**Kick-off: driverless swarf bin carrier**

Machine shops still push their swarf bins to the centrifuge by hand. They want a driverless vehicle that brings an empty bin and takes the full one away on the same trip. We build to order, for one customer at a time, about 50 vehicles a year. The customer's own fitters must be able to change wear parts with hand tools.

What it has to do:

- Carry two round bins and 200 kg of swarf, at worst all in one bin.
- Fit the centrifuge's bins: 620 mm across under the rim, 710 mm over it, 430 mm high. They stand on shelves that jut out from the machines, with their undersides 530 mm above the floor. The space under a shelf is free up to 460 mm.
- With both bins on board, stay within 1.7 m long, 0.8 m wide and 2.3 m high.
- Travel forwards and sideways, turn on the spot, and reach 0.9 m/s.
- Cope with stopping up to 10 mm off its mark, and with floors that differ by 10 mm between left and right wheels.
- Work an eight-hour shift, moving half the time, then be back at work within five minutes.
- Hold its load up if power fails or a drive part breaks. Two people must then be able to push it away. Keep it under 300 kg with one empty bin.

It works at up to 40 °C among sharp chips and dripping coolant, with people walking around it, so ISO 3691-4 applies. On-board supply is 48 V.

We are a sheet-metal, welding and turning shop. Two limits: no mould or press die for any piece that we need fewer than a thousand times a year, and no machining during final assembly.

---

**What the bins and shelves dictate**

Two 710 mm bins side by side would be 1,420 wide, so they hang in line, one at each end. I take them under the rim: the shelf occupies the space beneath the bin, and a fork round the body doesn't care how the shelf is built. The forks face outwards from a central upright. A hollow in each face of it leaves 30 mm round the bin, or 4 mm at a rubber buffer that a tilted bin leans on, and keeps the bin's centre 385 from the middle, inside the axles at 465.

On its shelf, a bin's flange stands at 940. The fork pads' tops are at 900 when down, so they pass 22 under the rim's hoop, which hangs 18 below the flange. The lift meets the flange at 40, and under a shelf the controller stops it at 65. That raises the bin 25 clear, with the deck at 435, 25 below the shelf. The full stroke of 80 would leave only 10 there, which a 10 mm step between left and right uses up.

The worst load is one full bin, 225 kg or 2.2 kN, on one fork. The near axle then carries 2.2 × 850/930 plus half of the other 200 kg: 3.0 kN, or 1.5 kN a wheel.

**No time to charge**

A 2.0 kWh pack charged at 20 A needs about two hours. A fixed battery would therefore miss the five-minute limit. I put the battery in an exchangeable module together with the upright and forks. The vehicle sets the module on ledges 283 above the floor, where it charges, and fetches another.

This decides the lift. A mast for the forks would need a second lift for the module, so one lift raises the whole module and serves both jobs. Two steel cones centre the module. With a 6 mm tip in a 30.4 hole, they catch 12 mm of error. The second socket is a slot, so the cones' spacing is not critical. A 24 V buffer battery in the base drives it slowly between modules.

**Moving sideways between machines**

Four steered drive wheels would need eight motors. Four mecanum wheels need four, and they also turn the vehicle on the spot. Each 200 mm wheel has eight barrel rollers.

Two straight drives don't fit across the frame: the motors alone take 2 × 135 of the 296 between the drive plates. Right-angle reducers lay the motors along the vehicle. At 30:1, 3,000 rpm gives 100 rpm and 1.05 m/s. The torque of 21 Nm at 100 mm radius gives 840 N from four wheels. A laden 450 kg needs 450 N for 1 m/s² and about 130 N to roll. The peak is limited to 40 Nm, under the reducer's 44.

The wheel runs on two 6205 bearings in its own housing, so the reducer carries no wheel load. Each roller pin sits in reamed tabs. Even the full 1.5 kN on one tab is 1,500/(10 × 4.7) = 32 MPa. One roller comes out after two screws and its pin, with the wheel left whole.

**Keeping four wheels on the floor**

A rigid frame lifts a wheel on an uneven floor. One rocking axle would cure that, but the fixed axle would then take the whole roll moment. In a sideways stop at 1 m/s² that is about 225 Nm, or 480 N off a lightly loaded wheel that carries 585 N. So both axles rock, each against two preloaded polyurethane springs of 490 N/mm at 85 mm, about 125 Nm a degree. They share the moment, and the body leans about 1° in such a stop.

A 10 mm step over the 468 track is 1.2°, or 0.6° an axle. That takes 75 Nm/0.468 = 160 N off a wheel that averages 550 N on the empty vehicle. Springs of twice the rate would halve the lean, but take 320 N, and a sideways stop on such a floor would then leave the lightest wheel only 585 - 320 - 240 = 25 N. The stops are at 2°, beyond the 0.6 + 1 = 1.6° that this stop asks. The beam, 50 × 50 × 6 in S355, sees 1.5 kN × 234 mm at rest, about 34 MPa at the pivot hole.

**A lift that holds without power**

Scissors or hydraulics need brakes or valves to hold a load. Four Tr 20 x 4 screws lock themselves, even without their belt. One toothed belt under the floor keeps them in step.

The bin hangs outside the screws, which stand at ±270. The near pair therefore carries 3.1 kN, and the far pair is pulled up by about 50 N. The nuts are screwed to their columns for this. Each floats 0.75 mm, so four guide posts take the side loads. The module itself rests on pads at ±450, outside the bin's centre, and cannot tip.

A stripped lead nut would drop its column, so each screw has a safety nut above it, inside the column. It runs along unloaded, kept from turning by a tongue in the lead nut's slot, and catches the column once that has sunk by 1 mm. Its room can't come out of the stroke: the module's legs hang at 216 when down, so it takes 67 of the 80 just to reach the ledges. It comes out of the lead nut, whose 32 mm carry the near screw's 1.55 kN at 4 × 1,550/(π × 18 × 2 × 32) = 1.7 MPa. The safety nut's 21 mm would see 2.6 MPa, and bronze takes 5. Once a year, with the module off, the fitters lever the lift rail up at each column, and change both nuts if it has 1 mm of play.

All that is lifted comes to about 335 kg, or 3.3 kN, against a rated 4.6 kN. At 20 mm/s that is 92 W, or some 260 W with 35% efficient screws. The 400 W motor is the same as at the wheels.

**Upright and forks**

Each side of the upright passes 425 Nm to its module rail. Six M10 screws at 20 kN, with a friction of 0.15 and radii that add up to 333 mm, hold 1,000 Nm. Paint is masked off there. Holes of 11 and 12 mm and shims of 1.5 mm take up the weldments' errors, so nothing is machined at assembly. The fork plate stands on the upright's top edge, and a cranked 6 mm web stiffens each side nearly to the tips.

**How the shop makes it**

- The base frame is laser-cut and bent 5 mm S235, welded and powder-coated. Fits that matter are reamed or milled after welding.
- Fork parts are S355. Module rails, cross tubes and floor are aluminium, to spare the lift.
- Wheel plates are bent S355 with tabs reamed in a jig, and zinc-plated so that no paint lies in a fit.
- Hubs, shafts, housings and columns are turned.
- Roller treads are the one moulded piece: TPU over turned cores, 1,600 a year.
- The one stainless bin that goes with each vehicle is spun over a former.
- Motors, reducers, bearings, screws, belt, batteries, drives, scanners and switches are bought.

**Chips, coolant and heat**

Wipers seal the four columns and the cable conduit where they pass through the lid. Foam closes the gaps round the wheel motors, and brushes that end 3 mm short of the wheels knock off chips that stand out. A fan blows 40 m³/h of filtered air through the tub: 120 W at 13.4 W/K warms it by about 9 K.

**Cables**

Power and signals leave the module through a docking connector. Two slack loops hang down the 40 mm conduit and follow the lift. Motor cables cross to the rocking axles with slack. The base's power pins stay dead until a module is seated.

**Assembly and service**

Frame, axles, drives and wheels come first, then lift screws, belt and belly pan, then the wired tray, lid, covers and lift frame. The module is built separately and docked. Filters lie behind the side covers, and two hatches open the tub.

**Check against the brief**

- Two bins, 200 kg in one: met at rest, with 425 of 1,000 Nm at the upright's joints and some 40 MPa on the fork welds, whose S355 yields at 355. Their fatigue life is to be tested.
- Bins and shelves: met on a level floor, if the shelf ends 10 mm short of the bin's foot: the presence sensors reach to that line, and the vehicle may stop 10 mm too far in. The buyer must confirm it. On a 10 mm step between left and right, the lift's stop at 65 has 25 mm free over the deck and 25 under the bin: to be tested.
- Size: met, 1,480 long and 720 wide; 2,053 high with the lift at its upper stop (limits 1,700, 800 and 2,300).
- Forwards, sideways, turning: met. Speed: met at 48 V, 1.05 m/s against 0.9. At the flat pack's 39 V it could fall to 0.85, so the motors' curve must be checked, or the pack cut off at 42 V.
- Stopping error of 10 mm: met for a module on its mark, as the cones catch 12 mm. One set down 10 mm off can be 20 mm out at the next fetch, so the station's ledges must centre it. At a bin, the fork's lead-ins catch it, but the opening leaves only 5 mm a side, so the fork shoves the bin across its shelf. To be tested.
- Uneven floor, 10 mm: met by calculation at steady travel with a module on board. A sideways stop on such a floor leaves the lightest wheel 585 - 160 - 240 = 185 N, and the bare base, with only about 330 N a wheel, keeps 330 - 160 = 170 N: both to be tested.
- Eight hours: to be tested. I expect about 200 W, or ten hours.
- Five-minute change: to be tested. It needs a second, charged module and a station, which are not part of this vehicle. The lift takes 4 s each way.
- Load held: met at a standstill by the self-locking screws if power, motor, reducer or belt fails: their lead angle is 4°, the friction angle at 35% efficiency 7°. Creep under vibration without the belt is to be tested. Met by calculation for a stripped lead nut: the safety nut catches the column after 1 mm, at 2.6 MPa.
- Mass: met, an estimated 225 kg of 300. Pushing by two: to be tested. A switch opens the wheel brakes from the buffer battery, but the reducers still drag: 10 N a wheel for each Nm, so the maker's figure is needed.
- 40 °C: about 49 °C inside, to be tested. LiFePO4 cells commonly charge only up to 45 °C, so the buffer battery needs cells rated higher or a cooler place. Chips and coolant: to be tested, above all at the guide posts, which have no wipers.
- ISO 3691-4: to be tested. Scanners look out of all four sides, and there are four emergency stops.
- 48 V: met. Tooling and assembly limits: met, as only the treads are moulded, 1,600 a year against 1,000, and shims replace machining.
- Wear parts with hand tools: met for rollers and filters. The wheel bearings are pressed in, so they are changed as complete spindles, with housing and shaft: met, since the fitters swap one by undoing the wheel's end screw and four housing screws. A spare spindle comes with each vehicle, and we put new bearings into worn ones. The vehicle must be jacked up for this, and the reducer and motor propped, since the same four screws hold them. Lift nuts, belt and wipers: not shown, a trial change is needed.

Weak spots that stay open: the belly clears the floor by only 29.5 mm. The bins overhang the end scanners by 130 mm, above their scan plane, so the protective fields at both ends are set 130 mm longer. They still miss a person who leans in above that plane, so the risk assessment must settle whether the bins need a bumper. The wheel plates' bent tabs see a stress cycle at every turn and need a fatigue test.

design.py (build123d, millimetres) builds the pieces and their assembly, and ends with product, the parts list, where each made piece names the folder of its shop programs. Its other words: bodies: what moves as one, the first standing still; joins: how the copies of a body hold; joints: a tree, each at 0 in the pose drawn; stops: copies that meet at the end of a range; couples: gears, screws, belts and cables; rolls: how it runs on the floor; springs: their two ends; cables: drawn only; order: each copy with the way it comes from, and how far; show: about six seconds of the product at work; along: threaded on before the wire is fixed; carries: the load of its use; yearly: how many are made in a year; spec: the ratings, loads, sizes and flows of such a product; drives: what moves each axis; tools: tool points with their payload. Part 1 of 4:

FILE: design.py
"""Swarf bin carrier: a base on four mecanum wheels that lifts an exchangeable module with two bin forks."""

import math
from functools import cache
from itertools import pairwise

from build123d import *


# x runs across the vehicle and y along it; the empty fork is at the front (-y).
# Plates of the frames and covers have their origin on the floor under the vehicle's middle.

# ---------------------------------------------------------------- Module
DECK_L, DECK_W, DECK_LOW, DECK_TOP = 1200, 600, 220, 370
MODULE_TOP = DECK_LOW + 940
COVER_T = 1.5  # all covers
UPRIGHT_HALF, UPRIGHT_T, CHEEK_FOOT = 80, 2, 55
HOLLOW_R, HOLLOW_HALF, HOLLOW_LOW = 340, 146, 460  # the hollow in each face of the upright
BIN_Y = 385
FORK_R, FORK_X, FORK_Y, FORK_TOP, FORK_T = 315, 360, 470, 875, 6
ARM_TOP, ARM_T = 795, 6
WEB_FLAT, WEB_CRANK, WEB_LAND = 90, 45, 6  # the web leaves the cheek at this angle, and runs on this far inside the fork's edge
WEB_FULL, WEB_KNEE, WEB_TIP = 165, (205, 55), (455, 14)  # it joins both plates this far; then place and depth under the tine
STAY_D, STAY_AT = 25, (330, 310)
PAD_D, PAD_H, PAD_CIRCLE = 26, 25, 330
PAD_TIP, PAD_TAPER = 17, 8  # draws in the hoop of a bin that stands up to 13 off its place
PAD_SLEEVE = (6.4, 9, 17)  # bore, outside, length; takes the screw's force
PAD_ANGLES = range(-8, 57, 16)
STRIP_R, STRIP_W, STRIP_T = 309, 28, 10
BIN_T, BIN_LOW, BIN_FOOT_R, BIN_NECK_R, BIN_RIM_R, BIN_LIP = 2.5, 490, 295, 310, 352, 18
HOOP_T, HOOP_DROP = 3, 18  # the rim's hoop hooks over the pads and keeps the bin in its fork
BUFFER_D, BUFFER_H, BUFFER_Z = 25, 40, 520  # a bin that is heaped toward the fork's tips leans on this buffer
POST_X, POST_W, POST_L, CAP_T = 285, 60, 100, 5
POLE_D, POLE_WALL, POLE_SOCKET = 25, 3, 30
TOWER_D, TOWER_LOW, TOWER_BASE, TIER_H = 70, 1745, 75, 50
SENSOR_Z, SENSOR_TILT, SENSOR_SWING, ROOF_T = 1100, 35, 30, 4
PANEL_W, PANEL_H, PANEL_T, PANEL_Z, KNOB_PITCH = 100, 210, 2, 672, 116
OPERATOR_L, OPERATOR_HOLE, BARREL_HOLE, CLINCH_HOLE, RIVET_NUT_D, WELD_NUT_HOLE = 44, 22.5, 18.5, 5.4, 7, 12.5
PRESENCE_AT = (175, 510)
# The module's frame, battery and board
SEAT_Z, MODULE_FLOOR_T, MODULE_FLOOR_X, RAIL_T = 275, 3, 215, 8
SEAT_Y, LEG_LOW, LEG_W = 450, 216, 60  # a parked module stands on its rails' four legs
RAIL_WINDOWS = (190, 285), (315, 410)  # the post between them takes the shear from chord to chord
CONE_X, CONE_Y, SOCKET_SLOT = 30, 400, 4  # both cones stand to the right, so that a module that is turned round can't seat
CONE_D, CONE_TIP, CONE_L, CONE_TAPER, CONE_SPIGOT, CONE_TAP = 30, 6, 41, 26, 20, 17
SOCKET_SIZE = (80, 52)
SHIM_T, DECK_GAP = 1.5, 3
CHEEK_BOLT_Y, CHEEK_BOLT_ZS, RAIL_HOLE = 50, (290, 320, 350), 12  # the wide holes take up 1.5 of error between the two weldments
DECK_PLAY = 0.5  # lets the decks slide on; their skirts spring in by this under the screws
CHARGE_BLOCK, CHARGE_Y = (30, 90, 72), -265
CROSS_W, CROSS_H, CROSS_YS = 30, 90, (-SEAT_Y, -110, 110, SEAT_Y)
TUBE_WALL, STAY_WALL = 2, 3  # of the cross tubes and the sensor post, and of the stays
BATTERY_SIZE, BATTERY_Y = (380, 226, 82), -250
NODE_SIZE, NODE_Y = (130, 90), 250
BOX_SIZE, BOX_WALL, BOX_BOSS, BOX_LID, BOX_POST = (160, 120, 62), 3, 6, 8, 14  # the I/O board's sealed box
ENTRY_SIZE, ENTRY_PITCH = (116, 16), 12  # its cable entry
DUCT_X, DUCT_MID, DUCT_D, POST_HOLE, FORK_HOLE, FOOT_BORE = 245, 30, 24, 8, 32, 18

# ---------------------------------------------------------------- Wheels and axles
WHEEL_R, WHEEL_X, AXLE_Y = 100, 234, 465
ROLLER_COUNT, ROLLER_CIRCLE, ROLLER_L, ROLLER_CROWN = 8, 78, 102, 180
# Inside the wheels and axles
CORE_D, CORE_WAIST, WAIST_L, CORE_NECK, CORE_BORE = 20, 32, 28, 8, 12
NEEDLE_BEARING, ROLLER_WASHER, ROLLER_PLAY = (10, 14, 14), (10.2, 18, 1), 0.3  # bore, outside, width
WHEEL_BEARING, SCREW_BEARING = (25, 52, 15, 33.6), (15, 35, 11, 21.4)  # bore, outside, width, inner ring
SEAT_FIT = 0.01  # interference of bearing rings and keys, and play of hubs and pulleys
TAB_GAP, TAB_W, TAB_HOLE, PLATE_T, ROLLER_TAP = 108, 18, 10.05, 5, 14
TAB_INSET = 1  # puts more of the tab on the hub's side of the pin, where the load bears
TAB_ROOT, TAB_RELIEF = 25, 6  # each tab widens toward its bend, where a round relief of this radius leads it into the disc
HUB_D, HUB_L, HUB_PILOT, HUB_BORE, HUB_PCD = 106, 96, 78, 70, 92
DRIVE_X, DRIVE_PLATE_T = 158, 10  # outer face of the drive plates; sizes along a drive count from here
HOUSING_FLANGE, HOUSING_D, HOUSING_PILOT, HOUSING_END = 104, 66, 60, 77
INNER_BEARING, OUTER_BEARING, SEAL_D, SLEEVE_D, SLEEVE_L = 2, 52, 45, 30, 17
HUB_WASHER, HUB_FACE, END_WASHER_D, END_WASHER_T = (25, 42, 3), 121, 40, 4
HUB_KEY, HUB_KEY_AT, KEY_SUNK, HUB_KEYWAY = (8, 7, 25), 103, 4, 3.3  # DIN 6885
SMALL_KEY_W, SMALL_KEYWAY = 5, 2.3  # DIN 6885, for shafts of 14 and 15
SOCKET_L, SOCKET_KEYWAY_L, SHAFT_TAP = 28, 22, 19
REDUCER_FLANGE, REDUCER_PCD, REDUCER_PILOT, REDUCER_SHAFT = 76, 86, 52, 14
MOTOR_AXIS, MOTOR_FACE = 88, 55  # from the reducer's flange, and from its output axis
MOTOR_SIZE, MOTOR_PCD, MOTOR_PILOT = 60, 70, 50  # 60 mm servo flange
STATOR_L, BRAKE_L, ENCODER_L, BRAKE_PLUG_AT = 72, 36, 27, 15
BEAM, BEAM_WALL, BEAM_BEVEL, PIVOT_Z = 50, 6, 4.5, 167
BOSS_D, BOSS_L, BUSH_D, BUSH_L, BUSH_FLANGE, PIN_D = 34, 66, 25, 25, 1.6, 20
# Both axles rock, each against two preloaded springs of 490 N/mm (125 N m a degree), so that both share the load's roll moment
SPRING_X, SPRING_D, SPRING_BORE, SPRING_FREE, SPRING_PRELOAD, ROCKER_SWING = 85, 40, 13.5, 25, 3, 2
SPRING_SEAT_D, SPRING_SEAT_T, SPRING_SPIGOT, SPRING_PAD, DOG_D = 44, 3, 5, (56, 26, 10), 7
MOTOR_ROOM, MOTOR_SEAL_T, MOTOR_SEAL_HOLE = 7, 8, 51  # the foam still touches the motors at full swing

# ---------------------------------------------------------------- Base
SIDE_X, SIDE_Y, SIDE_LOW, SIDE_TOP = 288.5, 355, 45, 216
NOSE_COVER_X, NOSE_COVER_Y, NOSE_COVER_LOW = 172, 561.5, 58
SCANNER_W, SCANNER_H, SCANNER_Y, SCANNER_Z = 80, 95, 570, 95
SIDE_SCANNER_W, SIDE_SCANNER_Z, SIDE_WINDOW = 60, 92, 110
SHELF_W, SHELF_PROUD, SHELF_LEG = 100, 6, 34  # the side scanner's shelf stands out round it, and takes a knock first
INDICATOR_AT, MARKER_AT = (-295, 86), (-100, 122)
NOSE_KNOB_X, NOSE_KNOB_Z, ANTENNA_Z = 125, 192, 115  # the base's own controls, under the deck's edge and above the scan plane, and its antennas
# The frame and what stands in it
FRAME_T, TUB_X, TUB_Y, FLOOR_Z, FRAME_TOP = 5, 232, 340, 62, 230
NOSE_X, RIB_X, PIVOT_GAP = 120, 110, 70
CABLE_HOLE, SIDE_HOLE, NOSE_CABLE_AT, SIDE_CABLE_AT = 16, 20, (37, 202), (-130, 200)
PAN_LOW, LID_T, LID_Y, HATCH_X, HATCH_Y = 29.5, 5, 385, 125, (60, 300)
GASKET_T, GASKET_GAP = 2, 1.4
WIPER_WALL, WIPER_H, WIPER_SHOULDER = 4, 4, 1  # each wiper's groove is a recess under the lid, which a keeper shuts
WIPER_KEEPER_T, WIPER_KEEPER_PLAY, WIPER_SCREW_WALL = 2, 1, 7
TRAY_X, TRAY_Y, TRAY_T, MOUNT_H = 138, 240, 5, 15
BUFFER_BATTERY, BUFFER_BATTERY_AT = (65, 150, 95), (180, 10)
UNIT_L, UNIT_ROW = 100, 168
FUSE_BOARD_SIZE, FUSE_BOARD_X, BRANCH_PITCH = (160, 90), -48, 18
BRAKE_BOARD_SIZE, BRAKE_BOARD_Y, RELAY_PITCH = (130, 52), -76, 21
BOARD_T, BOARD_CORNER, STANDOFF_L, STANDOFF_D = 1.6, 3, 12, 4.2
BRACKET_T, LID_LUG = 3, (22, 16, 10)
FAN_SIZE, FAN_T, FAN_PITCH, FILTER_T, VENT_AT = 120, 25, 105, 10, (140, 151)  # standard 120 mm fan
GRILLE_D, GRILLE_SLOT, GRILLE_PITCH, GRILLE_SLOTS = 112, 10, 15, 7
FAN_LEAD_HOLE, FAN_LEAD_AT = 8, (55, 195)
COVER_VENT_XS, COVER_VENT_YS, COVER_VENT_L = (248, 268), (100, 220), 100

# ---------------------------------------------------------------- Lift
# The base passes under a parked module from 55 of the stroke on, which leaves 12 to spare each way
STROKE, OVERRUN, LEAD = 80, 3, 4
LIFT_X, SCREW_Y, GUIDE_Y = 180, 270, 180
LIFT_Z, LIFT_RAIL, LIFT_RAIL_L, LIFT_WALL, LIFT_SKIM = 241, (60, 30), 960, 4, 1
SCREW_D, SCREW_FOOT, SCREW_TOP = 20, 40.5, 236
NUT_Z, NUT_SEAT, NUT_L, NUT_FLANGE, NUT_PCD = 98, 36, 32, 10, 47
SAFETY_NUT_L, NUT_WEAR, NUT_TONGUE = 21, 1, (8, 4)  # the safety nut catches the column once the lead nut has worn by this; width and height of its tongue
NUT_FLOAT, NUT_END_PLAY, SHOULDER_D = 1.5, 0.2, 6  # each nut floats on four shoulder screws
COLUMN_D, COLUMN_BORE, THRUST_D, THRUST_H, THRUST_PCD = 60, 25, 68, 26, 54
COLUMN_TAPS = (5, 12), (6, 16)  # thread and depth, below and above
GUIDE_D, GUIDE_FOOT, GUIDE_PCD, GUIDE_PILOT, GUIDE_TAP, GUIDE_PLAY, GUIDE_RELIEF = 25, 79, 53, 36, 20, 0.3, 36
PULLEY_LOW, PULLEY_H, BELT_W, BELT_T = 34, 19, 15, 2  # HTD 5M
SCREW_TEETH, MOTOR_TEETH, IDLER_D = 30, 25, 40
LIFT_MOTOR_Y, IDLER_X, IDLER_SPAN = -60, -153, 60
WHEEL_RATIO, LIFT_RATIO = 30, 8
DOCK_PLATE_Z, DOCK_PLATE_T, DOCK_X = 247, 4, 80
CONDUIT, CONDUIT_LOW = (40, 2), 143  # outside, wall; leads the dock's cables through the lid
LATCH_X, LATCH_Z, LUG_Y, LATCH_TRAVEL = -20, 263, 73, 15
LATCH_GAP = 5  # the cones have centred the module within 3 when the lugs come level with the latches
LUG_SIZE, LUG_HOLE = (44, 12, 22), 11
SEAT_SWITCH_AT = (-100, 60)

# ---------------------------------------------------------------- Sizes that follow
WHEEL_MID = WHEEL_X - DRIVE_X
BEARING_END = OUTER_BEARING + WHEEL_BEARING[2]
SLEEVE_END = BEARING_END + SLEEVE_L
HUB_WEB = SLEEVE_END + HUB_WASHER[2]
CORE_L = TAB_GAP - 2 * (ROLLER_WASHER[2] + ROLLER_PLAY)
SPRING_L = SPRING_FREE - SPRING_PRELOAD
SIDE_SCANNER_X = DECK_W / 2  # its axis, clear of cover and wheels
MOTOR_X = DRIVE_X - DRIVE_PLATE_T - MOTOR_AXIS
SHAFT_BACK, SHAFT_END = INNER_BEARING - 6, HUB_FACE - 1
FLOOR_LOW = FLOOR_Z - FRAME_T
SPACER_L = SIDE_X - COVER_T - TUB_X
BULKHEAD_Y = TUB_Y + FRAME_T
PIVOT_IN, PIVOT_OUT = AXLE_Y - PIVOT_GAP / 2, AXLE_Y + PIVOT_GAP / 2
NOSE_END = PIVOT_OUT + FRAME_T
BEAM_TOP = PIVOT_Z + BEAM / 2
LID_TOP = FRAME_TOP + LID_T
HATCH_Z = LID_TOP + GASKET_GAP
LIFT_LOW = LIFT_Z - LIFT_SKIM
LIFT_MID, LIFT_TOP = LIFT_LOW + LIFT_RAIL[1] / 2, LIFT_LOW + LIFT_RAIL[1]
DOCK_Z = DOCK_PLATE_Z + DOCK_PLATE_T
CONE_PASS = CONE_D + SOCKET_SLOT + 2
MODULE_FLOOR = SEAT_Z + MODULE_FLOOR_T
DUCT_Z = MODULE_FLOOR + CROSS_H / 2
RAIL_X, RAIL_TOP = DECK_W / 2 - COVER_T - DECK_PLAY, DECK_TOP - 4
CHEEK_X = RAIL_X + SHIM_T + UPRIGHT_T
WEB_X = CHEEK_X + SHIM_T
FORK_LOW = FORK_TOP - FORK_T
FLANGE_Z = FORK_TOP + PAD_H
PAD_FLOOR = PAD_SLEEVE[2] - 0.2
POLE_LOW = MODULE_TOP + 10
TRAY_Z = FLOOR_Z + MOUNT_H + TRAY_T
FUSE_BOARD_Z, NODE_Z = TRAY_Z - TRAY_T + STANDOFF_L, MODULE_FLOOR + BOX_WALL + BOX_BOSS
CLEAR = {3: 3.4, 4: 4.5, 5: 5.5, 6: 6.6, 8: 9, 10: 11}  # clearance holes
HEAD_ROOM = {5: 12, 6: 12, 10: 20}  # holes that pass a screw's head
PITCH = {3: 0.5, 4: 0.7, 5: 0.8, 6: 1, 8: 1.25, 10: 1.5}

# ---------------------------------------------------------------- Places
UP, DOWN, RIGHT, LEFT, REAR, FRONT = (0, 0, 1), (0, 0, -1), (1, 0, 0), (-1, 0, 0), (0, 1, 0), (0, -1, 0)
HERE, HALF_TURN, FLIP = Location(), Rot(0, 0, 180), Rot(180, 0, 0)
ENDS, SIDES = [HALF_TURN, HERE], [HERE, HALF_TURN]  # front, rear; right, left
CORNERS = [(1, -1), (-1, -1), (1, 1), (-1, 1)]
BASE_MIN = (Align.CENTER, Align.CENTER, Align.MIN)


def facing(way, points):
    """Places at the points, with their z along way."""
    return [Plane(point, z_dir=way).location for point in points]


def each(frames, places):
    """The places, repeated in every frame."""
    return [frame * place for frame in frames for place in places]


def raised(frames, z):
    return each(frames, [Pos(0, 0, z)])


def behind(screws, grip):
    """Where the nuts stand, on the far side of what the screws clamp."""
    return each(raised(screws, -grip), [FLIP])


def circle(pcd, z, flip=False, start=45):
    """Four places on a bolt circle."""
    return [Rot(0, 0, start + 90 * k) * Pos(pcd / 2, 0, z) * (FLIP if flip else HERE) for k in range(4)]


def grid(xs, ys, zs):
    return [(x, y, z) for x in xs for y in ys for z in zs]


def pm(*values):
    """Each value to both sides."""
    return [sign * value for value in values for sign in (-1, 1)]


def wiper_screws(d):
    """In the keeper of a rod of diameter d."""
    return circle(d + 2 * (WIPER_WALL + WIPER_SCREW_WALL), -WIPER_KEEPER_T, flip=True)


# Wheel drives: z points outward along the axle, x toward the vehicle's middle
DRIVES = [Plane((sx * DRIVE_X, sy * AXLE_Y, WHEEL_R), x_dir=(0, -sy, 0), z_dir=(sx, 0, 0)).location for sx, sy in CORNERS]
DRIVE_PLATES = [Plane((sx * DRIVE_X, sy * AXLE_Y, WHEEL_R), x_dir=(0, sx, 0), z_dir=(sx, 0, 0)).location for sx, sy in CORNERS]
WHEELS = each(DRIVES, [Pos(0, 0, WHEEL_MID)])
HANDS = [-sx * sy for sx, sy in CORNERS]
ROLLERS = [wheel * Rot(0, 0, 360 / ROLLER_COUNT * k) * Pos(ROLLER_CIRCLE, 0, 0) * Rot(-45 * hand, 0, 0) for wheel, hand in zip(WHEELS, HANDS) for k in range(ROLLER_COUNT)]
ROLLER_ENDS = each(ROLLERS, [HERE, FLIP])
WHEEL_BEARINGS = each(DRIVES, [Pos(0, 0, INNER_BEARING), Pos(0, 0, OUTER_BEARING)])
WHEEL_REDUCERS = each(DRIVES, [Pos(0, 0, -DRIVE_PLATE_T)])
LIFT_REDUCER = Plane((-LIFT_X, LIFT_MOTOR_Y, FLOOR_Z), x_dir=REAR, z_dir=DOWN).location
MOTOR_SEAT = Pos(MOTOR_FACE, 0, -MOTOR_AXIS) * Rot(0, -90, 0)
MOTORS = [at * MOTOR_SEAT * Rot(0, 0, 90 * hand) for at, hand in zip([*WHEEL_REDUCERS, LIFT_REDUCER], [*HANDS, 1])]  # plugs up, on the lift inward
PIVOTS = each(ENDS, facing(REAR, [(0, AXLE_Y, PIVOT_Z)]))
SPRING_FEET = each(ENDS, facing(UP, grid(pm(SPRING_X), [AXLE_Y], [BEAM_TOP])))
SPRINGS = raised(SPRING_FEET, SPRING_SEAT_T)
SPRING_HEADS = each(raised(SPRINGS, SPRING_L + SPRING_SEAT_T), [FLIP])
SPRING_PADS = raised(SPRING_FEET, FRAME_TOP - BEAM_TOP)

# Lift
SCREWS = [Pos(sx * LIFT_X, sy * SCREW_Y, 0) for sx, sy in CORNERS]
GUIDES = [Pos(sx * LIFT_X, sy * GUIDE_Y, 0) for sx, sy in CORNERS]
IDLERS = [Pos(IDLER_X, LIFT_MOTOR_Y + y, 0) for y in pm(IDLER_SPAN)]
SCREW_BEARINGS = each(SCREWS, [Pos(0, 0, FLOOR_Z), Pos(0, 0, FLOOR_Z + SCREW_BEARING[2])])
LIMIT_Y = -GUIDE_Y + 34  # near face of the bracket for the limit switches
LIMIT_AHEAD = 2  # a switch trips this far before the edge of the guide post's end washer reaches its axis
LIMITS = facing(REAR, [(LIFT_X, LIMIT_Y, GUIDE_FOOT + rise) for rise in (-END_WASHER_T - LIMIT_AHEAD, STROKE + LIMIT_AHEAD)])
LATCHES = [Pos(LATCH_X, 0, 0) * end for end in ENDS]
SEAT_SWITCHES = [Pos(SEAT_SWITCH_AT[0], y, DOCK_Z) for y in pm(SEAT_SWITCH_AT[1])]
CONES = [Pos(CONE_X, y, 0) for y in pm(CONE_Y)]
DOCK = Pos(DOCK_X, 0, 0)
WIPERS = [*[(COLUMN_D, at) for at in raised(SCREWS, FRAME_TOP)], (CONDUIT[0], DOCK * Pos(0, 0, FRAME_TOP))]  # rod, and place under the lid

# Units on the tray; each drive's motor plug faces its motor
SERVO_DRIVES = [Pos(x, sy * UNIT_ROW, TRAY_Z) * Rot(0, 0, 90 - 90 * sy) for x, sy in ((20, -1), (-30, -1), (20, 1), (-30, 1), (-85, 1))]
CONVERTER, SAFETY, COMPUTER = Pos(80, UNIT_ROW, TRAY_Z), Pos(-85, -UNIT_ROW, TRAY_Z), Pos(80, -UNIT_ROW, TRAY_Z)
CONTACTOR, RADIO, GYRO = Pos(100, 62, TRAY_Z), Pos(112, -62, TRAY_Z), Pos(62, -62, TRAY_Z)
DOCK_CONTACTOR = Pos(-36, 76, TRAY_Z) * Rot(0, 0, 90)
SMALL_UNIT_L = 44
MOUNTS = facing(UP, grid(pm(TRAY_X - 14), pm(TRAY_Y - 14), [FLOOR_Z]))
FUSE_BOARD, BRAKE_BOARD, NODE = Pos(FUSE_BOARD_X, 0, FUSE_BOARD_Z), Pos(FUSE_BOARD_X, BRAKE_BOARD_Y, FUSE_BOARD_Z), Pos(0, NODE_Y, NODE_Z)
FUSE_BOARD_HOLES, BRAKE_BOARD_HOLES, NODE_HOLES = [grid([0, *pm(w / 2 - 6)], pm(length / 2 - 6), [0]) for w, length in (FUSE_BOARD_SIZE, BRAKE_BOARD_SIZE, NODE_SIZE)]
STANDOFFS = each([FUSE_BOARD], facing(UP, FUSE_BOARD_HOLES)) + each([BRAKE_BOARD], facing(UP, BRAKE_BOARD_HOLES))
BRANCHES, BUFFER_PLUG = [(BRANCH_PITCH * k, -24) for k in range(-3, 3)], (3 * BRANCH_PITCH + 3, -35)  # plugs on the fuse board
SUPPLY_INLET, CONTACTOR_PLUG = (48, 20), (1.5 * BRANCH_PITCH, 35)  # the contactor's plug straddles the gap between the two buses
RELAYS = [RELAY_PITCH * k for k in (2, -2, 1, -1)]  # on the brake board, in the wheels' order
DRIVE_PLUG_Y, BRAKE_PLUG_Y, RELEASE_SUPPLY, RELEASE_PLUG = -19, 19, (0, 7), (0, -7)
# Each plug of the I/O board lies behind its own hole in the cable entry: lane, distance from the board's middle, and cable
NODE_LEADS = {"battery": (4, -30, 5), "dock": (1, -29, 6), "right panel": (-2, -29, 4), "left panel": (-4, 0, 4), "tower": (3, 34, 4), "level 1": (2, 34, 4), "level 2": (0, 29, 4), "presence 1": (-1, 34, 4), "presence 2": (-3, 34, 4)}
NODE_PLUGS = {name: (lane * ENTRY_PITCH, y) for name, (lane, y, _) in NODE_LEADS.items()}
IO_BOX = Pos(0, NODE_Y, MODULE_FLOOR)
BOX_POSTS = facing(UP, grid(*[pm((size - BOX_POST) / 2 - 1) for size in BOX_SIZE[:2]], [0]))
ENTRY = Plane((0, -BOX_SIZE[1] / 2, DUCT_Z - MODULE_FLOOR), x_dir=RIGHT, z_dir=FRONT).location

# Module
PADS = [Pos(sx * PAD_CIRCLE * math.cos(math.radians(a)), sy * (BIN_Y - PAD_CIRCLE * math.sin(math.radians(a))), FORK_TOP) for sx, sy in CORNERS for a in PAD_ANGLES]
STAYS = [Pos(sx * STAY_AT[0], sy * STAY_AT[1], ARM_TOP) for sx, sy in CORNERS]
STRIPS = [Pos(0, sy * BIN_Y, ARM_TOP - ARM_T - STRIP_T / 2) * Rot(90 - 90 * sy, 90 - 90 * sx, 0) for sx, sy in CORNERS]
STRIP_HOLES = [(STRIP_R + 17, 55), *[((STRIP_R + 17) * math.cos(math.radians(a)), -(STRIP_R + 17) * math.sin(math.radians(a))) for a in (5, 34)]]
# The left side repeats the right, with a reset button in place of the key switch
PANELS = each(SIDES, [Plane((CHEEK_X, 0, PANEL_Z), x_dir=REAR, z_dir=RIGHT).location])
UPPER_KNOBS, LOWER_KNOBS = [each(PANELS, [Pos(0, y, PANEL_T)]) for y in (KNOB_PITCH / 2, -KNOB_PITCH / 2)]
PRESENCE = each(SIDES, facing(FRONT, [(PRESENCE_AT[0], -UPRIGHT_HALF, PRESENCE_AT[1])]))
MARKERS = each(SIDES, facing(RIGHT, [(SIDE_X, *MARKER_AT)]))
INDICATORS = each(SIDES, [Plane((SIDE_X, *INDICATOR_AT), x_dir=REAR, z_dir=RIGHT).location])
SIDE_SCANNERS = each(SIDES, [Pos(SIDE_SCANNER_X, 0, SIDE_SCANNER_Z)])
SCANNERS = each(ENDS, [Pos(0, SCANNER_Y, SCANNER_Z)])
VENTS = each(SIDES, [Plane((TUB_X, *VENT_AT), x_dir=REAR, z_dir=RIGHT).location])  # inlet, outlet
FILTERS = [VENTS[0] * Pos(0, 0, FAN_T), VENTS[1]]
FAN_HOLES = facing(UP, grid(pm(FAN_PITCH / 2), pm(FAN_PITCH / 2), [0]))
NOSE_STOPS, NOSE_SWITCHES, ANTENNAS = [each(ENDS, facing(REAR, [(x, NOSE_COVER_Y, z)])) for x, z in ((-NOSE_KNOB_X, NOSE_KNOB_Z), (NOSE_KNOB_X, NOSE_KNOB_Z), (NOSE_KNOB_X, ANTENNA_Z))]
BIN_BUFFERS = each(SIDES, facing(FRONT, [(0, HOLLOW_R - BIN_Y, BUFFER_Z)]))
CHARGE_PLATE = Pos(RAIL_X - RAIL_T - CHARGE_BLOCK[0] / 2, CHARGE_Y, DECK_LOW + 1)
SENSOR_BRACKETS = [Plane((POST_X, s * POST_L / 2, SENSOR_Z), x_dir=(-s, 0, 0), z_dir=(0, s, 0)).location * Rot(0, 0, s * SENSOR_SWING) for s in (-1, 1)]
ROOF = Pos(0, 15, 0) * Rot(90 - SENSOR_TILT, 0, 0) * Pos(0, 40, 0)  # top of a bracket's roof, over the sensor
SENSOR_CABLE_Z = SENSOR_Z - 70

# Grommets: each place is the face under the collar
NOSE_GROMMETS = each(ENDS, [Plane((NOSE_CABLE_AT[0], y, NOSE_CABLE_AT[1]), z_dir=side).location for y, side in ((TUB_Y, FRONT), (PIVOT_IN - FRAME_T, FRONT), (NOSE_END, REAR))])
TUB_GROMMETS = each(SIDES, facing(RIGHT, [(TUB_X, *SIDE_CABLE_AT)]))
FAN_GROMMET = Plane((TUB_X, *FAN_LEAD_AT), z_dir=RIGHT).location
DUCT_GROMMETS = facing(FRONT, [(x, y - CROSS_W / 2, DUCT_Z) for x, y in ((DUCT_X, CROSS_YS[1]), (DUCT_X, CROSS_YS[2]), (DUCT_MID, CROSS_YS[2]), (-DUCT_MID, CROSS_YS[2]))])
FORK_GROMMET = Pos(POST_X - 11, 0, FORK_LOW) * FLIP
POST_GROMMETS = [Plane((POST_X, s * POST_L / 2, SENSOR_CABLE_Z), z_dir=(0, s, 0)).location for s in (-1, 1)]

# Screws: each place is the face under the head
WHEEL_SCREWS = each([HERE, FLIP], circle(HUB_PCD, HUB_L / 2 + PLATE_T, start=0))
HOUSING_SCREWS = circle(REDUCER_PCD, 10)
MOTOR_SCREWS = circle(MOTOR_PCD, -8, flip=True)
KEEPER_SCREWS = facing(REAR, grid(pm(18), [NOSE_END + FRAME_T], [PIVOT_Z + 18]))
BRACKET_SCREWS = facing(REAR, grid(pm(25), [NOSE_END + FRAME_T], [74]))
SCANNER_SCREWS = facing(DOWN, grid(pm(25), [SCANNER_Y], [SCANNER_Z - FRAME_T]))
NOSE_COVER_SCREWS = facing(UP, grid(pm(40, 98), [490], [FRAME_TOP + COVER_T]))
NOSE_SPACERS = facing(REAR, grid(pm(95), [NOSE_END], [80]))
GUARD_SCREWS = facing(FRONT, grid(pm(30), [TUB_Y - COVER_T], [158]))
BRUSH_X = WHEEL_X
BRUSH_SCREWS = facing(REAR, grid([x + dx for x in pm(BRUSH_X) for dx in pm(30)], [BULKHEAD_Y + 3], [WHEEL_R + 18]))
LID_SCREWS = facing(UP, grid(pm(30, 90), [362], [LID_TOP]))
LID_LUGS = each(SIDES, [Pos(TUB_X - FRAME_T, y, FRAME_TOP) for y in pm(GUIDE_Y - 40, GUIDE_Y + 40)])
LID_LUG_SCREW = Pos(-12, 0, LID_T)
ALL_LID_SCREWS = each(ENDS, LID_SCREWS) + each(LID_LUGS, [LID_LUG_SCREW])
WIPER_SCREWS = [at * screw for d, at in WIPERS for screw in wiper_screws(d)]
HATCH_SCREWS = facing(UP, grid(pm(HATCH_X + 10), [HATCH_Y[0] + 50, HATCH_Y[1] - 20], [HATCH_Z + COVER_T]))  # clear of the lift frame
PAN_SCREWS = facing(RIGHT, grid([TUB_X + COVER_T], pm(200), [80]))
COVER_SPACERS = facing(RIGHT, grid([TUB_X], pm(220), (105, 185)))
SPACERS = each(SIDES, COVER_SPACERS) + each(ENDS, NOSE_SPACERS)
SHELF_SCREWS = facing(RIGHT, grid([TUB_X + FRAME_T], pm(SHELF_W / 2 - 9), [SIDE_SCANNER_Z + SHELF_LEG - 12]))  # reached through the cover's window, beside the scanner
SIDE_SCANNER_SCREWS = facing(DOWN, grid([0], pm(20), [-FRAME_T]))
FILTER_SCREWS = raised(FAN_HOLES, FILTER_T)
INDICATOR_SCREWS = facing(DOWN, grid(pm(35), [0], [-COVER_T]))
THRUST_SCREWS = circle(THRUST_PCD, FLOOR_LOW, flip=True)
LIFT_REDUCER_SCREWS = each([LIFT_REDUCER], circle(REDUCER_PCD, FRAME_T))
NUT_SCREWS = circle(NUT_PCD, NUT_Z, flip=True)
COLUMN_SCREWS = circle(NUT_PCD, LIFT_LOW + LIFT_WALL)
GUIDE_SCREWS = circle(GUIDE_PCD, LID_TOP)
LIMIT_SCREWS = facing(LEFT, grid([TUB_X - FRAME_T - BRACKET_T], [LIMIT_Y + 24], (100, 140)))
STRAP_SCREWS = facing(UP, grid([BUFFER_BATTERY_AT[0]], [BUFFER_BATTERY_AT[1] + y for y in pm(BUFFER_BATTERY[1] / 2 + 16)], [FLOOR_Z + COVER_T]))
UNIT_SCREWS = [at * Pos(0, y, 3) for at, length in [*[(at, UNIT_L) for at in (*SERVO_DRIVES, CONVERTER, SAFETY, COMPUTER)], *[(at, SMALL_UNIT_L) for at in (CONTACTOR, DOCK_CONTACTOR, RADIO, GYRO)]] for y in pm(length / 2 + 7)]
DOCK_SCREWS = facing(DOWN, grid([DOCK_X], pm(36), [DOCK_PLATE_Z]))
LATCH_SCREWS = each(LATCHES, facing(DOWN, grid(pm(10), [42], [DOCK_PLATE_Z])))
SEAT_SWITCH_SCREWS = each(SEAT_SWITCHES, facing(DOWN, grid(pm(9), [0], [-DOCK_PLATE_T])))
CONTACT_SCREWS = facing(UP, grid([DOCK_X], pm(36), [MODULE_FLOOR]))
LUG_SCREWS = facing(UP, grid(pm(15), [LUG_Y + LUG_SIZE[1] / 2], [MODULE_FLOOR]))
SOCKET_SCREWS = facing(DOWN, grid(pm(30), [0], [LIFT_TOP - LIFT_WALL]))
CHARGE_SCREWS = facing(LEFT, grid([-CHARGE_BLOCK[0] / 2], pm(30), [CHARGE_BLOCK[2] - 10]))
BATTERY_SCREWS = facing(DOWN, grid(pm(120), [BATTERY_Y + y for y in pm(90)], [SEAT_Z]))
BOX_SCREWS = each([IO_BOX], behind(BOX_POSTS, MODULE_FLOOR_T))
BOX_LID_SCREWS = each([IO_BOX], raised(BOX_POSTS, BOX_SIZE[2] + BOX_LID))
DECK_SCREWS = each(SIDES, facing(RIGHT, grid([DECK_W / 2], pm(160, 540), [325])))
# Six M10 a side at 40 N m (20 kN each) hold 1000 N m by friction on bare faces; the full bin asks 424 N m, whichever fork it hangs in
CHEEK_SCREWS = facing(RIGHT, grid([CHEEK_X], pm(CHEEK_BOLT_Y), CHEEK_BOLT_ZS))
CHEEK_WASHERS = each(SIDES, behind(CHEEK_SCREWS, UPRIGHT_T + SHIM_T + RAIL_T))
HOLDER_Z = (ARM_TOP + FORK_LOW) / 2
HOLDER_SCREWS = facing(RIGHT, grid([WEB_X + ARM_T], pm(18, 54), [HOLDER_Z]))
PANEL_SCREWS = facing(UP, grid(pm(PANEL_W / 2 - 9), pm(PANEL_H / 2 - 9), [PANEL_T]))
STRIP_SCREWS = [Pos(sx * x, sy * (BIN_Y + y), ARM_TOP - ARM_T - STRIP_T) * FLIP for sx, sy in CORNERS for x, y in STRIP_HOLES]
FOOT_SCREWS = circle(45, 6)
SENSOR_BRACKET_SCREWS = facing(UP, grid(pm(10), [-10], [ROOF_T]))
SENSOR_SCREWS = each([ROOF], facing(DOWN, grid(pm(14), [0], [0])))


# ================================================================ Sketches and features
def outline(plane, *points, corner=0):
    with BuildSketch(plane) as sketch:
        Polygon(*points, align=None)
        if corner:
            fillet(sketch.vertices(), corner)
    return sketch.sketch


def oblong(plane, us, vs, corner=0):
    """A rectangle between two pairs of coordinates."""
    with BuildSketch(plane) as sketch:
        with Locations((sum(us) / 2, sum(vs) / 2)):
            Rectangle(us[1] - us[0], vs[1] - vs[0])
        if corner:
            fillet(sketch.vertices(), corner)
    return sketch.sketch


def folded(plane, t, *path, radius=None):
    """The section of a bent sheet of thickness t that lies to the left of path; the inside radius is t unless given."""
    radius = radius or t
    points = [Vector(point) for point in path]
    ways = [(b - a).normalized() for a, b in pairwise(points)]
    lefts = [Vector(-way.Y, way.X) for way in ways]
    mitres = [lefts[0], *((a + b) / (1 + a.dot(b)) for a, b in pairwise(lefts)), lefts[-1]]
    backs = [point + mitre * t for point, mitre in zip(points, mitres)]
    with BuildSketch(plane) as sketch:
        Polygon(*points, *backs[::-1], align=None)
        for point, back, (a, b) in zip(points[1:], backs[1:], pairwise(ways)):
            inner, outer = (back, point) if a.cross(b).Z > 0 else (point, back)
            fillet(sketch.vertices().sort_by_distance(inner)[0], radius)
            fillet(sketch.vertices().sort_by_distance(outer)[0], radius + t)
    return sketch.sketch


def tangent_point(centre, r, point, side):
    """Where a line from point touches a circle; side 1 lies anticlockwise about its centre."""
    spoke = point - centre
    return centre + spoke.normalized().rotate(Axis.Z, side * math.degrees(math.acos(r / spoke.length))) * r


def box_section(plane, w, h, wall):
    """A rectangular tube with corners of twice its wall."""
    with BuildSketch(plane) as sketch:
        RectangleRounded(w, h, 2 * wall)
        RectangleRounded(w - 2 * wall, h - 2 * wall, wall, mode=Mode.SUBTRACT)
    return sketch.sketch


def grille(plane):
    """Level slots that fill the fan's circle, too narrow for a finger."""
    with BuildSketch(plane) as sketch:
        for k in range(GRILLE_SLOTS):
            rise = GRILLE_PITCH * (k - GRILLE_SLOTS // 2)
            with Locations((0, rise)):
                SlotOverall(round(math.sqrt(GRILLE_D**2 - 4 * rise**2)), GRILLE_SLOT)
    return sketch.sketch


def hexagon(z, across_flats):
    with BuildSketch(Plane.XY.offset(z)) as sketch:
        RegularPolygon(across_flats / 2, 6, major_radius=False)
    return sketch.sketch


def rod(d, z0, z1, mode=Mode.ADD, at=HERE):
    with Locations(at * Pos(0, 0, z0)):
        Cylinder(d / 2, z1 - z0, align=BASE_MIN, mode=mode)


def bore(d, z0, z1, at=HERE):
    rod(d, z0, z1, Mode.SUBTRACT, at)


def block(xs, ys, zs, mode=Mode.ADD, corner=0):
    extrude(oblong(Plane.XY.offset(zs[0]), xs, ys, corner), zs[1] - zs[0], mode=mode)


def drill(d, places, depth=20):
    """Holes along the places' z, to depth on both sides of them."""
    with Locations(*places):
        Hole(d / 2, depth)


def tap(d, places, depth):
    """Blind threads from faces at the places, drilled three pitches deeper."""
    drill(d, places, depth)
    drill(round(d - PITCH[d], 1), places, depth + 3 * PITCH[d])


def keyway(d, z0, z1, w=SMALL_KEY_W, depth=SMALL_KEYWAY):
    """On the +x side of a bore of diameter d."""
    block((0, d / 2 + depth), pm(w / 2), (z0, z1), Mode.SUBTRACT)


def lead_in(part, size, *circles):
    """Chamfers the round edges (diameter, z) about the z axis."""
    chamfer([edge for edge in part.edges().filter_by(GeomType.CIRCLE) for d, z in circles if abs(edge.radius - d / 2) < 0.001 and (edge.arc_center - Vector(0, 0, z)).length < 0.001], size)


@cache
def make_ring(inside, outside, length, edge=0, mouth=0):
    with BuildPart() as part:
        rod(outside, 0, length)
        bore(inside, 0, length)
        for size, d in ((edge, outside), (mouth, inside)):
            if size:
                lead_in(part, size, (d, 0), (d, length))
    return part.part


# ================================================================ Standard parts
@cache
def make_cap_screw(d, length):
    """ISO 4762."""
    head, key = {3: (5.5, 2.5), 4: (7, 3), 5: (8.5, 4), 6: (10, 5), 8: (13, 6), 10: (16, 8)}[d]
    with BuildPart() as part:
        rod(d, -length, 0)
        rod(head, 0, d)
        lead_in(part, d / 10, (head, d), (d, -length))
        extrude(hexagon(d, key), -0.55 * d, mode=Mode.SUBTRACT)
    return part.part


@cache
def make_button_screw(d, length):
    """ISO 7380."""
    head, high, key = {4: (7.6, 2.2, 2.5), 5: (9.5, 2.75, 3), 6: (10.5, 3.3, 4), 8: (14, 4.4, 5), 10: (17.5, 5.5, 6)}[d]
    with BuildPart() as part:
        revolve(outline(Plane.XZ, (0, -length), (d / 2 - 0.5, -length), (d / 2, 0.5 - length), (d / 2, 0), (head / 2, 0), (head / 2, 0.15 * high), (0.45 * head, 0.4 * high), (0.6 * key, high), (0, high)), Axis.Z)
        extrude(hexagon(high, key), -0.6 * high, mode=Mode.SUBTRACT)
    return part.part


@cache
def make_flange_screw():
    """ISO 7380-2, M6 x 12."""
    with BuildPart() as part:
        add(make_button_screw(6, 12))
        rod(13.6, 0, 1.2)
    return part.part


@cache
def make_set_screw(d, length):
    """ISO 4026."""
    with BuildPart() as part:
        rod(d, -length, 0)
        lead_in(part, 0.5, (d, -length))
        extrude(hexagon(0, d / 2), -2.3, mode=Mode.SUBTRACT)
    return part.part


@cache
def make_dog_screw(d, length):
    """ISO 4028; its origin is the shoulder behind the dog point."""
    with BuildPart() as part:
        rod(DOG_D, -d / 2, 0)
        rod(d, 0, length - d / 2)
        lead_in(part, 0.5, (DOG_D, -d / 2), (d, length - d / 2))
        extrude(hexagon(length - d / 2, d / 2), -6, mode=Mode.SUBTRACT)
    return part.part


@cache
def make_shoulder_screw():
    """ISO 7379, with an M5 thread."""
    with BuildPart() as part:
        rod(5, -NUT_FLANGE - 9.5, -NUT_FLANGE)
        rod(SHOULDER_D, -NUT_FLANGE, 0)
        rod(10, 0, 4.5)
        lead_in(part, 0.5, (10, 4.5), (5, -NUT_FLANGE - 9.5))
        extrude(hexagon(4.5, 3), -2.5, mode=Mode.SUBTRACT)
    return part.part


@cache
def make_weld_nut():
    """DIN 929, M10; its collar centres it in the sheet."""
    with BuildPart() as part:
        extrude(hexagon(0, 17), 8)
        rod(WELD_NUT_HOLE - 0.1, -1.15, 0)
        bore(10, -1.15, 8)
    return part.part


@cache
def make_wiper(d):
    """Stands on its keeper at z = 0; its lip rises out of the groove and hugs a rod of diameter d."""
    inner, outer, h = d / 2 - 0.1, d / 2 + WIPER_WALL + 0.05, WIPER_H
    with BuildPart() as part:
        revolve(outline(Plane.XZ, (inner + 1, 0), (outer, 0), (outer, h), (inner + 2.5, h), (inner + 1, h + 3), (inner, h + 3), (inner, h + 2), (inner + 1, h - 1)), Axis.Z)
    return part.part


@cache
def make_nut(d, across_flats, high, collar=0):
    with BuildPart() as part:
        extrude(hexagon(0, across_flats), high)
        if collar:
            rod(across_flats - 1, high, high + collar)
        bore(d, 0, high + collar)
    return part.part


@cache
def make_clinch_nut():
    """Self-clinching, M4."""
    with BuildPart() as part:
        rod(7.9, 0, 2)
        rod(CLINCH_HOLE, -0.9, 0)
        bore(4, -0.9, 2)
    return part.part


def make_inner_ring(bearing):
    inside, _, width, shoulder = bearing
    return make_ring(inside, shoulder, width, mouth=0.3)


def make_outer_ring(bearing):
    _, outside, width, shoulder = bearing
    return make_ring(shoulder + 0.4, outside, width, 0.3)


@cache
def make_key(w, h, length):
    """DIN 6885 A, along z, its floor on x = 0."""
    with BuildPart() as part:
        with BuildSketch(Plane.YZ):
            SlotOverall(length, w, rotation=90)
        extrude(amount=h)
    return part.part


@cache
def make_grommet(hole, wall):
    """Its collar lies on z = 0, and its neck fills the wall under it."""
    with BuildPart() as part:
        rod(hole + 4, 0, 1.5)
        rod(hole + 0.1, -wall, 0)
        bore(hole - 2, -wall, 1.5)
    return part.part


# ================================================================ Mecanum wheel
@cache
def make_roller_core():
    """Its ends stand out of the tread, and centre it in the mould."""
    end, seat = CORE_L / 2, NEEDLE_BEARING[1] - 3 * SEAT_FIT
    with BuildPart() as part:
        revolve(core_section(), Axis.Z)
        bore(CORE_BORE, -end, end)
        for at in (HERE, FLIP):
            bore(seat, end - NEEDLE_BEARING[2] - 0.3, end, at)
        lead_in(part, 0.3, (seat, end), (seat, -end))
    return part.part


def core_section():
    """The core swells in the middle, which keys the tread and keeps it 5 to 6 thick all along."""
    half = [(CORE_WAIST / 2, WAIST_L / 2), (CORE_D / 2, CORE_L / 2 - CORE_NECK), (CORE_D / 2, CORE_L / 2), (0, CORE_L / 2)]
    return outline(Plane.XZ, *[(r, -z) for r, z in half[::-1]], *half)


@cache
def make_barrel():
    """The rollers' crowns add up to the wheel's circle, and overlap at their ends."""
    end, crown = ROLLER_L / 2, WHEEL_R - ROLLER_CIRCLE
    tip = crown - ROLLER_CROWN + math.sqrt(ROLLER_CROWN**2 - end**2)
    with BuildPart() as part:
        with BuildSketch(Plane.XZ):
            with BuildLine():
                ThreePointArc((tip, -end), (crown, 0), (tip, end))
                Polyline((tip, end), (0, end), (0, -end), (tip, -end))
            make_face()
        revolve(axis=Axis.Z)
    return part.part


@cache
def make_roller_tread():
    with BuildPart() as part:
        add(make_barrel())
        revolve(core_section(), Axis.Z, mode=Mode.SUBTRACT)
    return part.part


@cache
def make_roller_pin():
    """Bears in the reamed holes of both tabs, and is the needles' race; its screws seat on its ends, and only keep it in."""
    d, end = NEEDLE_BEARING[0], TAB_GAP / 2 + PLATE_T
    with BuildPart() as part:
        rod(d, -end, end)
        lead_in(part, 0.3, (d, -end), (d, end))
        tap(6, raised([HERE, FLIP], end), ROLLER_TAP)
    return part.part


def make_needle_bearing():
    inside, outside, width = NEEDLE_BEARING
    return make_ring(inside + 0.04, outside, width, 0.3)


@cache
def make_wheel_plate(hand):
    """A disc with eight tabs bent in by 45 degrees; its origin is the wheel's middle."""
    if hand < 0:
        with BuildPart() as part:
            add(mirror(make_wheel_plate(1), Plane.XZ, mode=Mode.PRIVATE))
        return part.part
    face, slant = HUB_L / 2, math.sqrt(0.5)
    corner = TAB_GAP / 2 / slant - face  # where tab and disc would meet
    setback = PLATE_T * math.tan(math.radians(22.5))
    root, reach = corner - setback, TAB_GAP / 2 - corner / slant - setback  # where the bend starts, and from its end to the pin
    outer = ROLLER_CIRCLE - TAB_INSET + TAB_W / 2
    inner = outer - TAB_ROOT
    relief, next_tooth = Vector(inner - TAB_RELIEF, root), Vector(outer, 0).rotate(Axis.Z, 360 / ROLLER_COUNT)
    back = tangent_point(relief, TAB_RELIEF, next_tooth, 1)
    pin = Pos(ROLLER_CIRCLE, 0, 0) * Rot(-45, 0, 0) * Pos(0, 0, TAB_GAP / 2)
    heel = Vector(TAB_W / 2 - TAB_ROOT, -reach)
    with BuildPart(mode=Mode.PRIVATE) as tab:
        revolve(oblong(Plane.XZ.offset(-root), (inner, outer), (face, face + PLATE_T)), Axis((0, root, face - PLATE_T), LEFT), 45)
        with BuildSketch(Plane(pin * Pos(-TAB_INSET, 0, 0))):
            Circle(TAB_W / 2)
            Polygon(heel, (TAB_W / 2, -reach), (TAB_W / 2, 0), tangent_point(Vector(), TAB_W / 2, heel, -1), align=None)
        extrude(amount=PLATE_T)
        drill(TAB_HOLE, [pin], 6)
    with BuildPart() as part:
        with BuildSketch(mode=Mode.PRIVATE) as tooth:
            with BuildLine():
                ThreePointArc((inner, root), relief - (0, TAB_RELIEF), back)
                Polyline(back, next_tooth, (0, 0), (outer, 0), (outer, root), (inner, root))
            make_face()
        with BuildSketch(Plane.XY.offset(face)):
            with PolarLocations(0, ROLLER_COUNT):
                add(tooth.sketch)
        extrude(amount=PLATE_T)
        with PolarLocations(0, ROLLER_COUNT):
            add(tab.part)
        drill(HUB_PILOT + 0.3, [Pos(0, 0, face)])
        drill(CLEAR[6], WHEEL_SCREWS[:4], 6)
    return part.part


@cache
def make_hub():
    end, web, face, shaft = HUB_L / 2, HUB_WEB - WHEEL_MID, HUB_FACE - WHEEL_MID, WHEEL_BEARING[0]
    with BuildPart() as part:
        rod(HUB_D, -end, end)
        rod(HUB_PILOT, -end - 3, end + 3)
        bore(HUB_BORE, -end - 3, web)
        bore(shaft, web, face)
        bore(60, face, end + 3)
        lead_in(part, 0.5, (HUB_PILOT, end + 3), (HUB_PILOT, -end - 3), (HUB_D, end), (HUB_D, -end), (shaft, web), (HUB_BORE, -end - 3))
        keyway(shaft, web, face, HUB_KEY[0], HUB_KEYWAY)
        tap(6, each([HERE, FLIP], circle(HUB_PCD, end, start=0)), 15)
    return part.part


# ================================================================ Wheel drive
@cache
def make_bearing_housing():
    """Pilots in the drive plate, centres the reducer and reaches into the hub."""
    back, seat = 0.5 - DRIVE_PLATE_T, WHEEL_BEARING[1] - SEAT_FIT
    with BuildPart() as part:
        rod(HOUSING_PILOT - 0.04, back, 0)
        rod(HOUSING_FLANGE, 0, 10)
        rod(HOUSING_D, 10, HOUSING_END)
        bore(seat, back, BEARING_END)
        bore(SEAL_D, BEARING_END, HOUSING_END)
        lead_in(part, 0.8, (HOUSING_PILOT - 0.04, back), (seat, back), (HOUSING_D, HOUSING_END), (SEAL_D, HOUSING_END), (HOUSING_FLANGE, 0), (HOUSING_FLANGE, 10))
        drill(CLEAR[8], HOUSING_SCREWS, 11)
    return part.part

@cache
def make_wheel_shaft():
    back, end, d = SHAFT_BACK, SHAFT_END, WHEEL_BEARING[0]
    with BuildPart() as part:
        rod(32, back, INNER_BEARING)
        rod(d + SEAT_FIT, INNER_BEARING, SLEEVE_END)
        rod(d - SEAT_FIT, SLEEVE_END, end)
        bore(REDUCER_SHAFT, back, back + SOCKET_L)
        lead_in(part, 0.8, (d - SEAT_FIT, end), (32, back), (REDUCER_SHAFT, back))
        keyway(REDUCER_SHAFT, back, back + SOCKET_KEYWAY_L)
        with Locations((d / 2 - KEY_SUNK, 0, HUB_KEY_AT)):
            add(make_key(HUB_KEY[0] - SEAT_FIT, *HUB_KEY[1:]), mode=Mode.SUBTRACT)
        tap(10, [Pos(0, 0, end)], SHAFT_TAP)
    return part.part


def make_bearing_spacer():
    return make_ring(WHEEL_BEARING[0] + 0.2, 32, OUTER_BEARING - INNER_BEARING - WHEEL_BEARING[2], 0.5)


def make_retaining_ring():
    """Lies between the reducer's spigot and the inner bearing, with play for the drive plate's thickness."""
    return make_ring(44, WHEEL_BEARING[1] - 0.1, INNER_BEARING + DRIVE_PLATE_T - 4 - 0.3, 0.5)


def make_end_washer():
    return make_ring(10.5, END_WASHER_D, END_WASHER_T, 0.5)


@cache
def make_reducer_case():
    """Output along +z from the flange on z = 0; the motor sits on +x."""
    half = MOTOR_SIZE / 2
    with BuildPart() as part:
        block(pm(REDUCER_FLANGE / 2), pm(REDUCER_FLANGE / 2), (-12, 0), corner=5)
        rod(REDUCER_PILOT - 0.05, 0, 4)
        rod(62, half - MOTOR_AXIS, -12)
        block((-half, MOTOR_FACE), pm(half), (-MOTOR_AXIS - half, half - MOTOR_AXIS), corner=3)
        bore(20.2, -MOTOR_AXIS - 11, 4)
        bore(48.2, -46.1, -13.9)
        bore(24.2, 0, MOTOR_FACE, MOTOR_SEAT)
        bore(36.2, 31.9, 40.1, MOTOR_SEAT)
        bore(MOTOR_PILOT, 0, 3.5, MOTOR_SEAT)
        drill(8, circle(REDUCER_PCD, 0), 12)
        drill(5, each([MOTOR_SEAT], circle(MOTOR_PCD, 0)), 12)
    return part.part


@cache
def make_reducer_output():
    with BuildPart() as part:
        rod(20, -MOTOR_AXIS - 10.9, 4)
        rod(48, -46, -14)  # the planet carrier
        rod(REDUCER_SHAFT - 0.02, 4, 27)
        lead_in(part, 0.5, (REDUCER_SHAFT - 0.02, 27))
        block((0, REDUCER_SHAFT / 2 + 2), pm(2.49), (8, 25))
    return part.part


@cache
def make_reducer_input():
    """The keyed hub for the motor's shaft and the bevel pinion, in the motor's coordinates."""
    with BuildPart() as part:
        rod(24, 5, 40)
        rod(36, 32, 40)
        rod(6, 40, MOTOR_FACE - 10.1)
        bore(REDUCER_SHAFT, 5, 31)
        keyway(REDUCER_SHAFT, 5, 28)
    return part.part


@cache
def make_motor():
    """Shaft along +z from the flange on z = 0; the power plug stands on +x."""
    half = MOTOR_SIZE / 2
    with BuildPart() as part:
        block(pm(half), pm(half), (-8, 0), corner=3)
        rod(MOTOR_PILOT - 0.03, 0, 3)
        with BuildSketch(Plane.XY.offset(-8)):
            RegularPolygon(half, 8, major_radius=False, rotation=22.5)
        extrude(amount=8 - STATOR_L)
        bore(REDUCER_SHAFT + 0.1, -STATOR_L, 3)
        bore(32.6, 10 - STATOR_L, -12)
        drill(CLEAR[5], MOTOR_SCREWS, 9)
    return part.part


@cache
def make_motor_rotor():
    with BuildPart() as part:
        rod(REDUCER_SHAFT, -STATOR_L - BRAKE_L - 10, 30)
        rod(32, 10.1 - STATOR_L, -12.1)
        block((0, REDUCER_SHAFT / 2 + 2), pm(2.49), (8, 26))
    return part.part


@cache
def make_motor_brake():
    """The housing carries the plug for the phases, and beside it the brake's own."""
    with BuildPart() as part:
        rod(MOTOR_SIZE - 1, -STATOR_L - BRAKE_L, -STATOR_L)
        block((0, MOTOR_SIZE / 2 + 12), pm(9), [z - STATOR_L - BRAKE_L / 2 for z in pm(9)])
        block((0, MOTOR_SIZE / 2 + 8), [BRAKE_PLUG_AT + y for y in pm(4)], [z - STATOR_L - BRAKE_L / 2 for z in pm(5)])
        bore(REDUCER_SHAFT + 0.1, -STATOR_L - BRAKE_L, -STATOR_L)
    return part.part


@cache
def make_motor_encoder():
    start = -STATOR_L - BRAKE_L
    with BuildPart() as part:
        rod(MOTOR_SIZE - 4, start - ENCODER_L, start)
        lead_in(part, 2, (MOTOR_SIZE - 4, start - ENCODER_L))
        block((0, MOTOR_SIZE / 2 + 8), pm(6), [z + start - ENCODER_L / 2 for z in pm(6)])
        bore(REDUCER_SHAFT + 0.1, start - 11, start)
    return part.part


# ================================================================ Axle
@cache
def make_axle_beam():
    """Its bevelled ends are welded through to the drive plates; the beads stand 2 proud at most, and so clear the reducers' flanges."""
    with BuildPart() as part:
        extrude(box_section(Plane.YZ, BEAM, BEAM, BEAM_WALL), DRIVE_X - DRIVE_PLATE_T, both=True)
        chamfer([edge for end in part.faces().filter_by(Axis.X) for edge in end.outer_wire().edges()], BEAM_BEVEL)
        drill(BOSS_D + 0.2, facing(REAR, [(0, 0, 0)]), BEAM)
        drill(6, facing(UP, grid(pm(SPRING_X), [0], [BEAM / 2])), BEAM_WALL + 1)
    return part.part


@cache
def make_drive_plate():
    r, top = HOUSING_FLANGE / 2, BEAM_TOP - WHEEL_R + 6
    with BuildPart() as part:
        with BuildSketch():
            Circle(r)
            Polygon((-r, 0), (r, 0), (r, 40), (BEAM / 2 + 8, top), (-BEAM / 2 - 8, top), (-r, 40), align=None)
        extrude(amount=-DRIVE_PLATE_T)
        drill(HOUSING_PILOT, [HERE])
        drill(CLEAR[8], HOUSING_SCREWS, 21)
    return part.part


@cache
def make_pivot_boss():
    end = BOSS_L / 2
    with BuildPart() as part:
        rod(BOSS_D, -end, end)
        bore(BUSH_D, -end, end)
        lead_in(part, 0.5, (BOSS_D, end), (BOSS_D, -end), (BUSH_D, end), (BUSH_D, -end))
    return part.part


@cache
def make_pivot_bush():
    with BuildPart() as part:
        rod(BUSH_D + 0.05, -BUSH_L, 0)
        rod(BOSS_D - 2, 0, BUSH_FLANGE)
        bore(PIN_D, -BUSH_L, BUSH_FLANGE)
        lead_in(part, 0.5, (BUSH_D + 0.05, -BUSH_L), (PIN_D, BUSH_FLANGE), (PIN_D, -BUSH_L))
    return part.part


PIN_SLOT = (NOSE_END - AXLE_Y - 0.1, NOSE_END - AXLE_Y + FRAME_T + 0.1, PIN_D / 2 - 4)  # from, to, floor


@cache
def make_pivot_pin():
    """Slotted on +x for the keeper."""
    d, start, end = PIN_D - 0.06, -PIVOT_GAP / 2 - FRAME_T - 3, NOSE_END - AXLE_Y + FRAME_T + 4
    with BuildPart() as part:
        rod(d, start, end)
        lead_in(part, 1, (d, start), (d, end))
        block((PIN_SLOT[2], PIN_D), pm(PIN_D), PIN_SLOT[:2], Mode.SUBTRACT)
    return part.part


@cache
def make_keeper():
    low = PIVOT_Z + PIN_SLOT[2] + 0.2
    with BuildPart() as part:
        extrude(oblong(Plane.XZ.offset(-NOSE_END), pm(30), (low, low + 22), 3), -FRAME_T)
        drill(CLEAR[5], KEEPER_SCREWS)
    return part.part


@cache
def make_spring_seat():
    """The lower one is screwed to the beam; the upper one takes the preload screw's dog point."""
    top, spigot = SPRING_SEAT_T + SPRING_SPIGOT, SPRING_BORE - 0.5
    with BuildPart() as part:
        rod(SPRING_SEAT_D, 0, SPRING_SEAT_T)
        rod(spigot, SPRING_SEAT_T, top)
        bore(DOG_D + 0.2, 0, top)
        lead_in(part, 0.5, (spigot, top))
    return part.part


@cache
def make_spring_pad():
    """Lies on the nose's roof, and leads the preload screw's force into the rib."""
    length, w, t = SPRING_PAD
    with BuildPart() as part:
        block(pm(length / 2), pm(w / 2), (0, t), corner=5)
        drill(10, [HERE])
    return part.part
